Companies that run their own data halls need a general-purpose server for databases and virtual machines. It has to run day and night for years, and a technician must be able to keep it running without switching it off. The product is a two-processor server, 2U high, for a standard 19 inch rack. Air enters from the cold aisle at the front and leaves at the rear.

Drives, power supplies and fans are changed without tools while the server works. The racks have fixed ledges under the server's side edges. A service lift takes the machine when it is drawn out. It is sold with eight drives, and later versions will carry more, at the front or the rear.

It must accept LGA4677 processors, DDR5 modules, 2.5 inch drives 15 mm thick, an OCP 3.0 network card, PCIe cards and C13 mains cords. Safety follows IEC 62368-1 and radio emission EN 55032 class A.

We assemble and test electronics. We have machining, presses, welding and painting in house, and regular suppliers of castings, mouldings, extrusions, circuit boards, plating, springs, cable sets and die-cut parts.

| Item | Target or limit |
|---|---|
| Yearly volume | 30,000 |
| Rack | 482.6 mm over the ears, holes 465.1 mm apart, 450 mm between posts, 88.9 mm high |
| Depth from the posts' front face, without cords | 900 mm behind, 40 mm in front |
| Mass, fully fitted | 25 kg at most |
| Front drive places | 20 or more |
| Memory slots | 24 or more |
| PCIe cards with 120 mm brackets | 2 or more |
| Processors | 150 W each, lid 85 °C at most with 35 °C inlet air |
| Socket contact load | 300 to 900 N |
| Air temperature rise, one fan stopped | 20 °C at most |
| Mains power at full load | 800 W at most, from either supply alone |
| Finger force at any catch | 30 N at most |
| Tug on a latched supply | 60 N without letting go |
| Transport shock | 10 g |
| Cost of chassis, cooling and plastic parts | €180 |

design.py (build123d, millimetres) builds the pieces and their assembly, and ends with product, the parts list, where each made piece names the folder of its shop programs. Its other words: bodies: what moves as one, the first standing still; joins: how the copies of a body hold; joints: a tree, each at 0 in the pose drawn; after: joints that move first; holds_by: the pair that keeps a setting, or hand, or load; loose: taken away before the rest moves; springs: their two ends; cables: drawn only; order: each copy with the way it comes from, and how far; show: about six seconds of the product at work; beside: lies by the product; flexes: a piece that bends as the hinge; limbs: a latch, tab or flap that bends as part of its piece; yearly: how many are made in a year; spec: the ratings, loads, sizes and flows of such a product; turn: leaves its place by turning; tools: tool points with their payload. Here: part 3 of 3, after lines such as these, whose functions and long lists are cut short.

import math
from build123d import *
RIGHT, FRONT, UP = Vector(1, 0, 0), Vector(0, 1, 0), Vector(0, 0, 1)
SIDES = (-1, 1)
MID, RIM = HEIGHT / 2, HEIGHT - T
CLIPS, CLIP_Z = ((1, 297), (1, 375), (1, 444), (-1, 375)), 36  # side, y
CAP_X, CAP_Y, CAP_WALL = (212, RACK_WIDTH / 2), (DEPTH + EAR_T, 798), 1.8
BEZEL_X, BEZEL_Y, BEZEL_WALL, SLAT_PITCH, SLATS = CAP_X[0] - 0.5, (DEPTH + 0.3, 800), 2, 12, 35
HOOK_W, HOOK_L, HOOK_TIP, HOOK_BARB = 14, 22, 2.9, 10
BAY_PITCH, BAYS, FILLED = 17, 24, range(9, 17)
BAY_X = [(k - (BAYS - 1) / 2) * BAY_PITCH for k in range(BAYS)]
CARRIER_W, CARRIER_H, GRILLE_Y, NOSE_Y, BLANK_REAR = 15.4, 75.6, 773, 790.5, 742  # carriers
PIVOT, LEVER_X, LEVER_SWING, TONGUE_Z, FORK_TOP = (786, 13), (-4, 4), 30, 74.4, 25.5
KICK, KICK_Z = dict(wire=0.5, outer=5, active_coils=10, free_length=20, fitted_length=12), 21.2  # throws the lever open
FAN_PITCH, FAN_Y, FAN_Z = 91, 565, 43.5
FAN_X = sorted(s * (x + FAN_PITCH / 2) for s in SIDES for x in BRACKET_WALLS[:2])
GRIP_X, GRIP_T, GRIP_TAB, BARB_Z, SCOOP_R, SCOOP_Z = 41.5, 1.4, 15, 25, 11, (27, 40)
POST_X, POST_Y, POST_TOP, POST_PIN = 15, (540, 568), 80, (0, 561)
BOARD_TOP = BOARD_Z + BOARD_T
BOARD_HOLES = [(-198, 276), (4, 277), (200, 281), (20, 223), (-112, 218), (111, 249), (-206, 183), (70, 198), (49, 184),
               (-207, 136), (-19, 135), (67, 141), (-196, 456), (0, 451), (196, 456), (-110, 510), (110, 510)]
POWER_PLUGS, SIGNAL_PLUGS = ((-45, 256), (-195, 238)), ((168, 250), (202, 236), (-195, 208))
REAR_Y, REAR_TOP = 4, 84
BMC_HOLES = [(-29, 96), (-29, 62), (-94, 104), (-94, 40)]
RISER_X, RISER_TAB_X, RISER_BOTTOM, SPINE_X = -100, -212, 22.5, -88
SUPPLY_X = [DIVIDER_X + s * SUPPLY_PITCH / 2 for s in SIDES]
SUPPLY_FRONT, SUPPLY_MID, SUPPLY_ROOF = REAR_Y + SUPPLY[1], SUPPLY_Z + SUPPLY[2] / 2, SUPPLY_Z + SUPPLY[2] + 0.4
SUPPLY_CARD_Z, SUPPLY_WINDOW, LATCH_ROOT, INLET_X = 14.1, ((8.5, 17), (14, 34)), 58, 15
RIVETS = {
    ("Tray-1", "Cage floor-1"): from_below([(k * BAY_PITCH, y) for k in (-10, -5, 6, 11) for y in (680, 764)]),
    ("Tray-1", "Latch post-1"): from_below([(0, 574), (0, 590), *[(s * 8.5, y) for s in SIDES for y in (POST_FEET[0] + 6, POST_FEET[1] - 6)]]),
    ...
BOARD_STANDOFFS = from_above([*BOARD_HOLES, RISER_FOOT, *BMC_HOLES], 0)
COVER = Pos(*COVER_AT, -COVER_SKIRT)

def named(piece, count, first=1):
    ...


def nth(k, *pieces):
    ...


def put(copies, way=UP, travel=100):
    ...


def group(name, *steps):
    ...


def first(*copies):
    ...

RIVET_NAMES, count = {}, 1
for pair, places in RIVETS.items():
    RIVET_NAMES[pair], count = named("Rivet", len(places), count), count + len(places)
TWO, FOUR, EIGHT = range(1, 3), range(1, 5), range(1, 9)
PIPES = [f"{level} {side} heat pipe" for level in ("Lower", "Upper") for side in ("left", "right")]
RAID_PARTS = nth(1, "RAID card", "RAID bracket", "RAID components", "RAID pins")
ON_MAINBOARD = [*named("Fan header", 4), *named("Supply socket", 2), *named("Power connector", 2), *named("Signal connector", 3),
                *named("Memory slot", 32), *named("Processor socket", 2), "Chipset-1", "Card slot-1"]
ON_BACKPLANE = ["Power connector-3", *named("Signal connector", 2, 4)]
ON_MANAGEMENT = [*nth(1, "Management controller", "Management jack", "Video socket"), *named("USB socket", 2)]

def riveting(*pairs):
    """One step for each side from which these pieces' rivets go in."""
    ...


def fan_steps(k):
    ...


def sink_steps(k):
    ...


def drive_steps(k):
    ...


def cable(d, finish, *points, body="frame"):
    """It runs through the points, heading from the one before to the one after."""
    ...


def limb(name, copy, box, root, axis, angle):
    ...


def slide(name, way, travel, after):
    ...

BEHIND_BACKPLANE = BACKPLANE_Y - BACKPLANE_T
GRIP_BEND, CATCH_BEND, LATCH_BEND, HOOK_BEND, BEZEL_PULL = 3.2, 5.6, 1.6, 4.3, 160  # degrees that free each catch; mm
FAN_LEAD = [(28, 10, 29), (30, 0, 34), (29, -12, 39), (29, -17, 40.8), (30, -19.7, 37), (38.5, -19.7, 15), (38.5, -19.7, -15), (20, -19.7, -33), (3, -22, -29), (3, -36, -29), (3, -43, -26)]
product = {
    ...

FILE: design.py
    "joins": [
        *[[rivet, pair[1], "stake"] for pair, names in RIVET_NAMES.items() for rivet in names],
        *[[rivet, "Tray-1", "stake"] for rivet in named("Ear rivet", 6)],
        *[[stud, "Cover-1", "stake"] for stud in named("Cover stud", 8)], ["Latch pin-1", "Latch post-1", "stake"],
        *[[part, host, "press"] for host, parts in {
            "Tray-1": named("Board standoff", len(BOARD_STANDOFFS)) + named("Guide standoff", 8), "Riser cage-1": named("Riser standoff", 3),
            **{f"Backplate-{k}": named("Socket stud", 4, 4 * k - 3) for k in TWO},
            **{f"Drive carrier-{k}": [f"Lever pin-{k}"] for k in EIGHT}}.items() for part in parts],
        *[[part, host, "solder"] for host, parts in {
            "Mainboard-1": ON_MAINBOARD + named("Edge socket", 3), "Backplane-1": ON_BACKPLANE + named("Drive socket", 8), "Management board-1": ON_MANAGEMENT,
            "Riser board-1": ["Power connector-4", *named("Card slot", 3, 2)],
            **{f"Sink base-{k}": [*nth(k, *PIPES, "Centre fins", "Side fins"), f"Side fins-{k + 2}"] for k in TWO},
            **{f"Wing plate-{k}": [*nth(k, *PIPES[:2], "Remote fins"), f"Remote fins-{k + 2}"] for k in TWO},
            **{f"{PIPES[2 + side]}-{k}": [f"Remote fins-{k + 2 * side}"] for k in TWO for side in (0, 1)}}.items() for part in parts],
        # the slots' end latches swing shut as a module goes in
        *[[f"Memory {kind}-{k}", f"Memory slot-{2 * k - odd}", "snap"] for odd, kind in enumerate(("module", "blank")) for k in range(1, 17)],
        *[[blank, "Cage ceiling-1", "snap"] for blank in named("Drive blank", BAYS - len(FILLED))],
        *[[mount, host, "snap"] for k in FOUR for guard, start in (("Inlet", 7), ("Outlet", 3))
          for mount in named("Fan mount", 4, 8 * k - start) for host in nth(k, "Fan frame", f"{guard} guard")],
        *[[f"{size} push pin-{k}", host, "snap"] for size, host in (("Long", "Mainboard-1"), ("Short", "Management board-1")) for k in TWO],
        # the two cards come assembled; their sinks sit on push pins, and the port cages are press-fit
        ["RAID components-1", "RAID card-1", "solder"], ["RAID pins-1", "RAID components-1", "press"],
        ["Network faceplate-1", "Network card-1", "solder"], ["Network sink-1", "Network card-1", "glue"],
        *[[*nth(k, "Backplate liner", "Backplate"), "glue"] for k in TWO],
        ["Badge-1", "Bezel-1", "glue"], ["Insulating sheet-1", "Supply cage-1", "glue"],
        ["Riser gasket-1", "Riser roof-1", "glue"], ["Supply gasket-1", "Supply filler-1", "glue"],
    ],
    "limbs": [
        *[limb(f"fan {k} grip {i}", f"Fan grip-{2 * k - 2 + i}", [[GRIP_X - 12, -12, 0.5], [GRIP_X + 5, 12, 41]], (x + s * GRIP_X, FAN_Y, FAN_Z), -s * FRONT, GRIP_BEND)
          for k, x in zip(FOUR, FAN_X) for i, s in zip(TWO, SIDES)],
        *[limb(f"catch {k}", f"Drive carrier-{k}", [[-9, GRILLE_Y + 0.3, TONGUE_Z - 1.5], [9, 795, TONGUE_Z + 2.5]], (BAY_X[bay], GRILLE_Y, TONGUE_Z + 0.7), RIGHT, CATCH_BEND)
          for k, bay in zip(EIGHT, FILLED)],
        *[limb(f"bezel hook {i}", "Bezel-1", [[s * BEZEL_X - 3.5, 770, MID - 8], [s * BEZEL_X + 3.5, BEZEL_Y[0] + HOOK_L - 0.5, MID + 8]],
               (s * (BEZEL_X - 1), BEZEL_Y[0] + HOOK_L, MID), -s * UP, HOOK_BEND) for i, s in zip(TWO, SIDES)],
    ],
    "joints": [
        slide("bezel", FRONT, BEZEL_PULL, {f"bezel hook {i}": HOOK_BEND for i in TWO}),  # a pull bends the hooks by their ramps
        *[{**slide(f"fan {k}", UP, 90, {f"fan {k} grip {i}": GRIP_BEND for i in TWO}), "holds_by": "hand"} for k in FOUR],  # held only while it is lifted out
        *[{"name": f"rotor {k}", "type": "hinge", "on": f"fan {k}", "moves": f"rotor {k}", "at": [x, FAN_Y, FAN_Z], "axis": [0, 1, 0]} for k, x in zip(FOUR, FAN_X)],
        *[slide(f"supply {k}", -FRONT, 200, {f"supply latch {k}": LATCH_BEND}) for k in TWO],
        *[{"name": f"supply latch {k}", "type": "hinge", "on": f"supply {k}", "moves": f"supply latch {k}", "at": [x + 33, LATCH_ROOT, SUPPLY_MID], "axis": [0, 0, -1],
           "range": [0, LATCH_BEND], "flexes": f"Supply latch-{k}"} for k, x in zip(TWO, SUPPLY_X)],
        *[{"name": f"cord {k}", "type": "slide", "on": f"supply {k}", "moves": f"cord {k}", "at": [x + INLET_X, REAR_Y, SUPPLY_MID], "axis": [0, -1, 0],
           "range": [0, 30], "loose": True} for k, x in zip(TWO, SUPPLY_X)],
        *[slide(f"drive {k}", FRONT, 120, {"bezel": BEZEL_PULL, f"lever {k}": LEVER_SWING}) for k in EIGHT],
        *[{"name": f"lever {k}", "type": "hinge", "on": f"drive {k}", "moves": f"lever {k}", "at": [BAY_X[bay], *PIVOT], "axis": [-1, 0, 0], "range": [0, LEVER_SWING],
           "after": {"bezel": BEZEL_PULL, f"catch {k}": CATCH_BEND}, "holds_by": nth(k, "Drive carrier", "Drive lever")} for k, bay in zip(EIGHT, FILLED)],
        # the bought latch has a catch of its own, which holds its lever flush
        {"name": "cover lever", "type": "hinge", "on": "frame", "moves": "cover lever", "at": list((COVER * Pos(POST_PIN[0], POST_PIN[1] + 14, RIM - 1)).position),
         "axis": [-1, 0, 0], "range": [0, 70], "holds_by": "hand"},
    ],
    "springs": [{"copy": f"Lever spring-{k}", "from": [f"drive {k}", [BAY_X[bay], GRILLE_Y, KICK_Z]], "to": [f"lever {k}", [BAY_X[bay], GRILLE_Y + KICK["fitted_length"], KICK_Z]]}
                for k, bay in zip(EIGHT, FILLED)],
    "cables": [
        cable(6.5, "black fabric", (-161, 172, 72), (-172, 184, 68), (-198, 138, 58), (-215, 165, 48), (-217, 290, 40), (-217, 375, CLIP_Z), (-213, 550, CLIP_Z), (-213, 594, 38),
              (-200, 616, 45), (-150, 634, 52), (-80, 632, 34), (-36, 640, 16), (-36, BEHIND_BACKPLANE - 12, 14)),
        *[cable(3.5, colour, (-195, 238 + dy, BOARD_TOP + 16), (-200, 245 + dy, 32), (-216, 300, z), (-216, 440, z), (-212, 550, z), (-212, 594, z), (-196, 612, z + 6), (-130, 620, z + 22),
                (-50, 622, z + 6), (-4 + dy, 632, 17), (-4 + dy, BEHIND_BACKPLANE - 16, 16)) for colour, dy, z in (("red plastic", 4, 21), ("black plastic", -4, 16))],
        *[cable(3, colour, (-45, 256 + dy, BOARD_TOP + 16), (-54, 258 + dy, 36), (-72, 246 + dy, 37), (RISER_X + 16, 244 + dy, 36)) for colour, dy in (("yellow plastic", -4), ("black plastic", 4))],
        cable(6, "black fabric", (168, 250, BOARD_TOP + 12), (168, 236, 34), (192, 208, 38), (214, 240, 38), (217, 297, CLIP_Z), (217, 444, CLIP_Z), (213, 550, CLIP_Z), (213, 594, CLIP_Z),
              (192, 616, 36), (120, 640, 36), (62, 640, 20), (52, BEHIND_BACKPLANE - 12, 16)),
        *[cable(4, "black plastic", (x, y, BOARD_TOP + 12), (x + s * 4, y + 10, 28), (s * 216, 290, z), (s * 216, 440, z), (s * 213, 560, z), (s * 212, 670, 55), (s * 216, 760, 55),
                (s * 217, CAP_Y[0] + 4, 55)) for s, z, (x, y) in ((1, 18, SIGNAL_PLUGS[1]), (-1, 11, SIGNAL_PLUGS[2]))],
        *[cable(7.5, "black rubber", (x + INLET_X, -40, SUPPLY_MID), (x + INLET_X, -70, 20), (x + INLET_X + 4, -130, 4), body=f"cord {k}") for k, x in zip(TWO, SUPPLY_X)],
        *[cable(1.2, colour, *[(x + u - shift, FAN_Y + v, FAN_Z + w) for u, v, w in FAN_LEAD], body=f"fan {k}")
          for k, x in zip(FOUR, FAN_X) for colour, shift in (("orange plastic", 0), ("black plastic", 1.4), ("white plastic", 2.8), ("blue plastic", 4.2))],
    ],
    "order": [
        first("Tray-1"),
        put(named("Board standoff", len(BOARD_STANDOFFS)) + named("Guide standoff", 8), -UP, 10),
        group("cage", first("Cage roof-1"), put("Cage ceiling-1", -UP, 20), *riveting(("Cage roof-1", "Cage ceiling-1")),
              put("Cage floor-1", -UP, 90), *riveting(("Cage roof-1", "Cage floor-1"))),
        put("@cage"),
        group("post", first("Latch post-1"), put("Latch pin-1", UP, 10)),
        put("@post"),
        group("rear wall", first("Rear wall-1"), put(named("Rear post", 2), -FRONT, 10), *riveting(*[pair for pair in RIVETS if pair[0] == "Rear wall-1"])),
        put("Supply divider-1"), put("Supply cage-1"), put("@rear wall"), put("Insulating sheet-1"), put(named("Cable clip", 4)),
        *riveting(*[pair for pair in RIVETS if pair[0] == "Tray-1"]),
        *[step for k, s, cap in zip(TWO, SIDES, ("Port", "Button")) for step in (
            group(f"ear {k}", first(f"{cap} cap-1"), put(f"{cap} module-1", -FRONT, 30), put(f"Ear-{k}", -FRONT, 10), put(named("Cap screw", 2, 2 * k - 1), -FRONT, 12)),
            put(f"@ear {k}", s * RIGHT, 40), put(named("Ear rivet", 3, 3 * k - 2), s * RIGHT, 8))],
        group("backplane", first("Backplane-1"), put(named("Drive socket", 8), FRONT, 10), put(ON_BACKPLANE, -FRONT, 10)),
        put("@backplane", -FRONT, 20), put(named("Backplane screw", 4), -FRONT, 10),
        group("management", first("Management board-1"), put(ON_MANAGEMENT, UP, 10), put("Controller sink-1", UP, 10), put(named("Short push pin", 2), UP, 20)),
        {"put": ["@management"], "path": [[0, 20, 0], [0, 0, 100]]},
        *[group(f"backplate {k}", first(f"Backplate-{k}"), put(named("Socket stud", 4, 4 * k - 3), -UP, 25), put(f"Backplate liner-{k}", UP, 25)) for k in TWO],
        group("mainboard", first("Mainboard-1"), put(ON_MAINBOARD, UP, 10), put(named("Edge socket", 3), -FRONT, 10), put("@backplate 1", -UP, 25), put("@backplate 2", -UP, 25),
              put(named("Bolster plate", 2), UP, 30), put(named("Bolster nut", 8), UP, 30), put("Chipset sink-1", UP, 20), put(named("Long push pin", 2), UP, 20)),
        {"put": ["@mainboard"], "path": [[0, 9, 0], [0, 0, 100]]},
        put([*named("Board screw", len(BOARD_HOLES) + len(BMC_HOLES)), "Riser pillar-1"]),
        put(named("Card guide", 4)), put(named("Guide screw", 8)),
        {"put": ["Left fan bracket-1", "Right fan bracket-1"], "path": [[0, 0, 1.1], [0, 6, 0], [0, 0, 100]]}, put(named("Bracket screw", 4)),
        put(named("Processor", 2)), put(named("Processor carrier", 2)),
        *[step for k in TWO for step in (sink_steps(k), put(f"@sink {k}"))],
        put(named("Sink spring", 8)), put(named("Sink nut", 8)),
        put(named("Memory module", 16) + named("Memory blank", 16)),
        *[step for k in FOUR for step in (fan_steps(k), put(f"@fan {k}"))],
        put(nth(1, "Network card", "Network sink", "Network faceplate"), -FRONT, 130), put("Network blank-1", -FRONT, 20),
        put(["Middle filler-1", "Supply filler-1"], UP, 70), put("Supply gasket-1", UP, 10),
        group("riser board", first("Riser board-1"), put(named("Card slot", 3, 2), -RIGHT, 10), put("Power connector-4", RIGHT, 10),
              put("Riser foot-1", -RIGHT, 10), put("Riser screw-4", RIGHT, 10)),
        group("RAID card", first(*RAID_PARTS), put(named("Card screw", 2), UP, 10)),
        group("riser", first("Riser cage-1"), put(named("Riser standoff", 3), RIGHT, 15), put("Riser roof-1", UP, 10), *riveting(("Riser roof-1", "Riser cage-1")),
              put("Riser gasket-1", UP, 10), put("@riser board", -RIGHT, 130), put(named("Riser screw", 3), -RIGHT, 10),
              put(named("Slot cover", 2), -RIGHT, 130), put("@RAID card", -RIGHT, 130), put(named("Riser screw", 3, 5), -RIGHT, 10)),
        put("@riser"), put(["Riser screw-8", "Roof screw-1"]), put(named("Rear screw", 8), -FRONT, 30),
        *[put(nth(k, "Power supply", "Supply latch", "Supply handle"), -FRONT, 220) for k in TWO], put(named("Mains plug", 2), -FRONT, 30),
        *[step for k in EIGHT for step in (
            drive_steps(k), put(f"@drive {k}", FRONT, 130),
            {**put(f"Drive lever-{k}", FRONT, 25), "turn": {"at": [0, *PIVOT], "axis": [-1, 0, 0], "angle": LEVER_SWING - 1}}, put(f"Lever pin-{k}", RIGHT, 16))],
        put(named("Drive blank", BAYS - len(FILLED)), FRONT, 60),
        group("bezel", first("Bezel-1"), put("Badge-1", FRONT, 10)), put("@bezel", FRONT, 40),
        group("cover", first("Cover-1"), put(named("Cover stud", 4), RIGHT, 8), put(named("Cover stud", 4, 5), -RIGHT, 8),
              put(["Cover latch-1", "Cover lever-1"], -UP, 20), *riveting(("Cover-1", "Cover latch-1"))),
        put("@cover", UP, 30), put("Air baffle-1", UP, 30),
    ],
    "beside": ["Cover-1", "Air baffle-1"],  # taken off for service; in use the cover sits in the J-slots and the baffle in the notches
    "show": [
        {"light": True, "seconds": 0.3},
        {"move": {f"rotor {k}": 1440 for k in FOUR}, "seconds": 1.5, "steady": True},
        {"move": {"fan 3 grip 1": GRIP_BEND, "fan 3 grip 2": GRIP_BEND, "cord 1": 30, "supply latch 1": LATCH_BEND,
                  "bezel hook 1": HOOK_BEND, "bezel hook 2": HOOK_BEND}, "seconds": 0.3},
        {"move": {"fan 3": 90, "supply 1": 150, "bezel": BEZEL_PULL}, "seconds": 1.3},
        {"move": {"catch 4": CATCH_BEND}, "seconds": 0.2},
        {"move": {"lever 4": LEVER_SWING}, "seconds": 0.5},
        {"move": {"drive 4": 100, "catch 4": 0}, "seconds": 0.9},
        {"move": {"fan 3": 0, "supply 1": 0, "drive 4": 0}, "seconds": 1.2},
    ],
    "spec": {
        "volts": 230, "watts": 700,
        "mates": [["Ear-2", "rack 19 2U"], ["Drive-1", "drive 2.5"], ["Memory module-1", "DIMM"], ["Fan frame-1", "fan 80"], ["Network card-1", "OCP NIC"],
                  ["RAID card-1", "PCIe card"], ["Slot cover-1", "PCIe bracket"], ["Power supply-1", "C14"], ["Management jack-1", "RJ45 jack"]],
        "swap": {"pull": [0, -1, 0], "grip": "Supply handle-1", "release": "supply latch 1", "tools": False},
        "air": {"in": [0, 1, 0], "watts": 700, "rise": 15, "inlet": 35},
    },
}
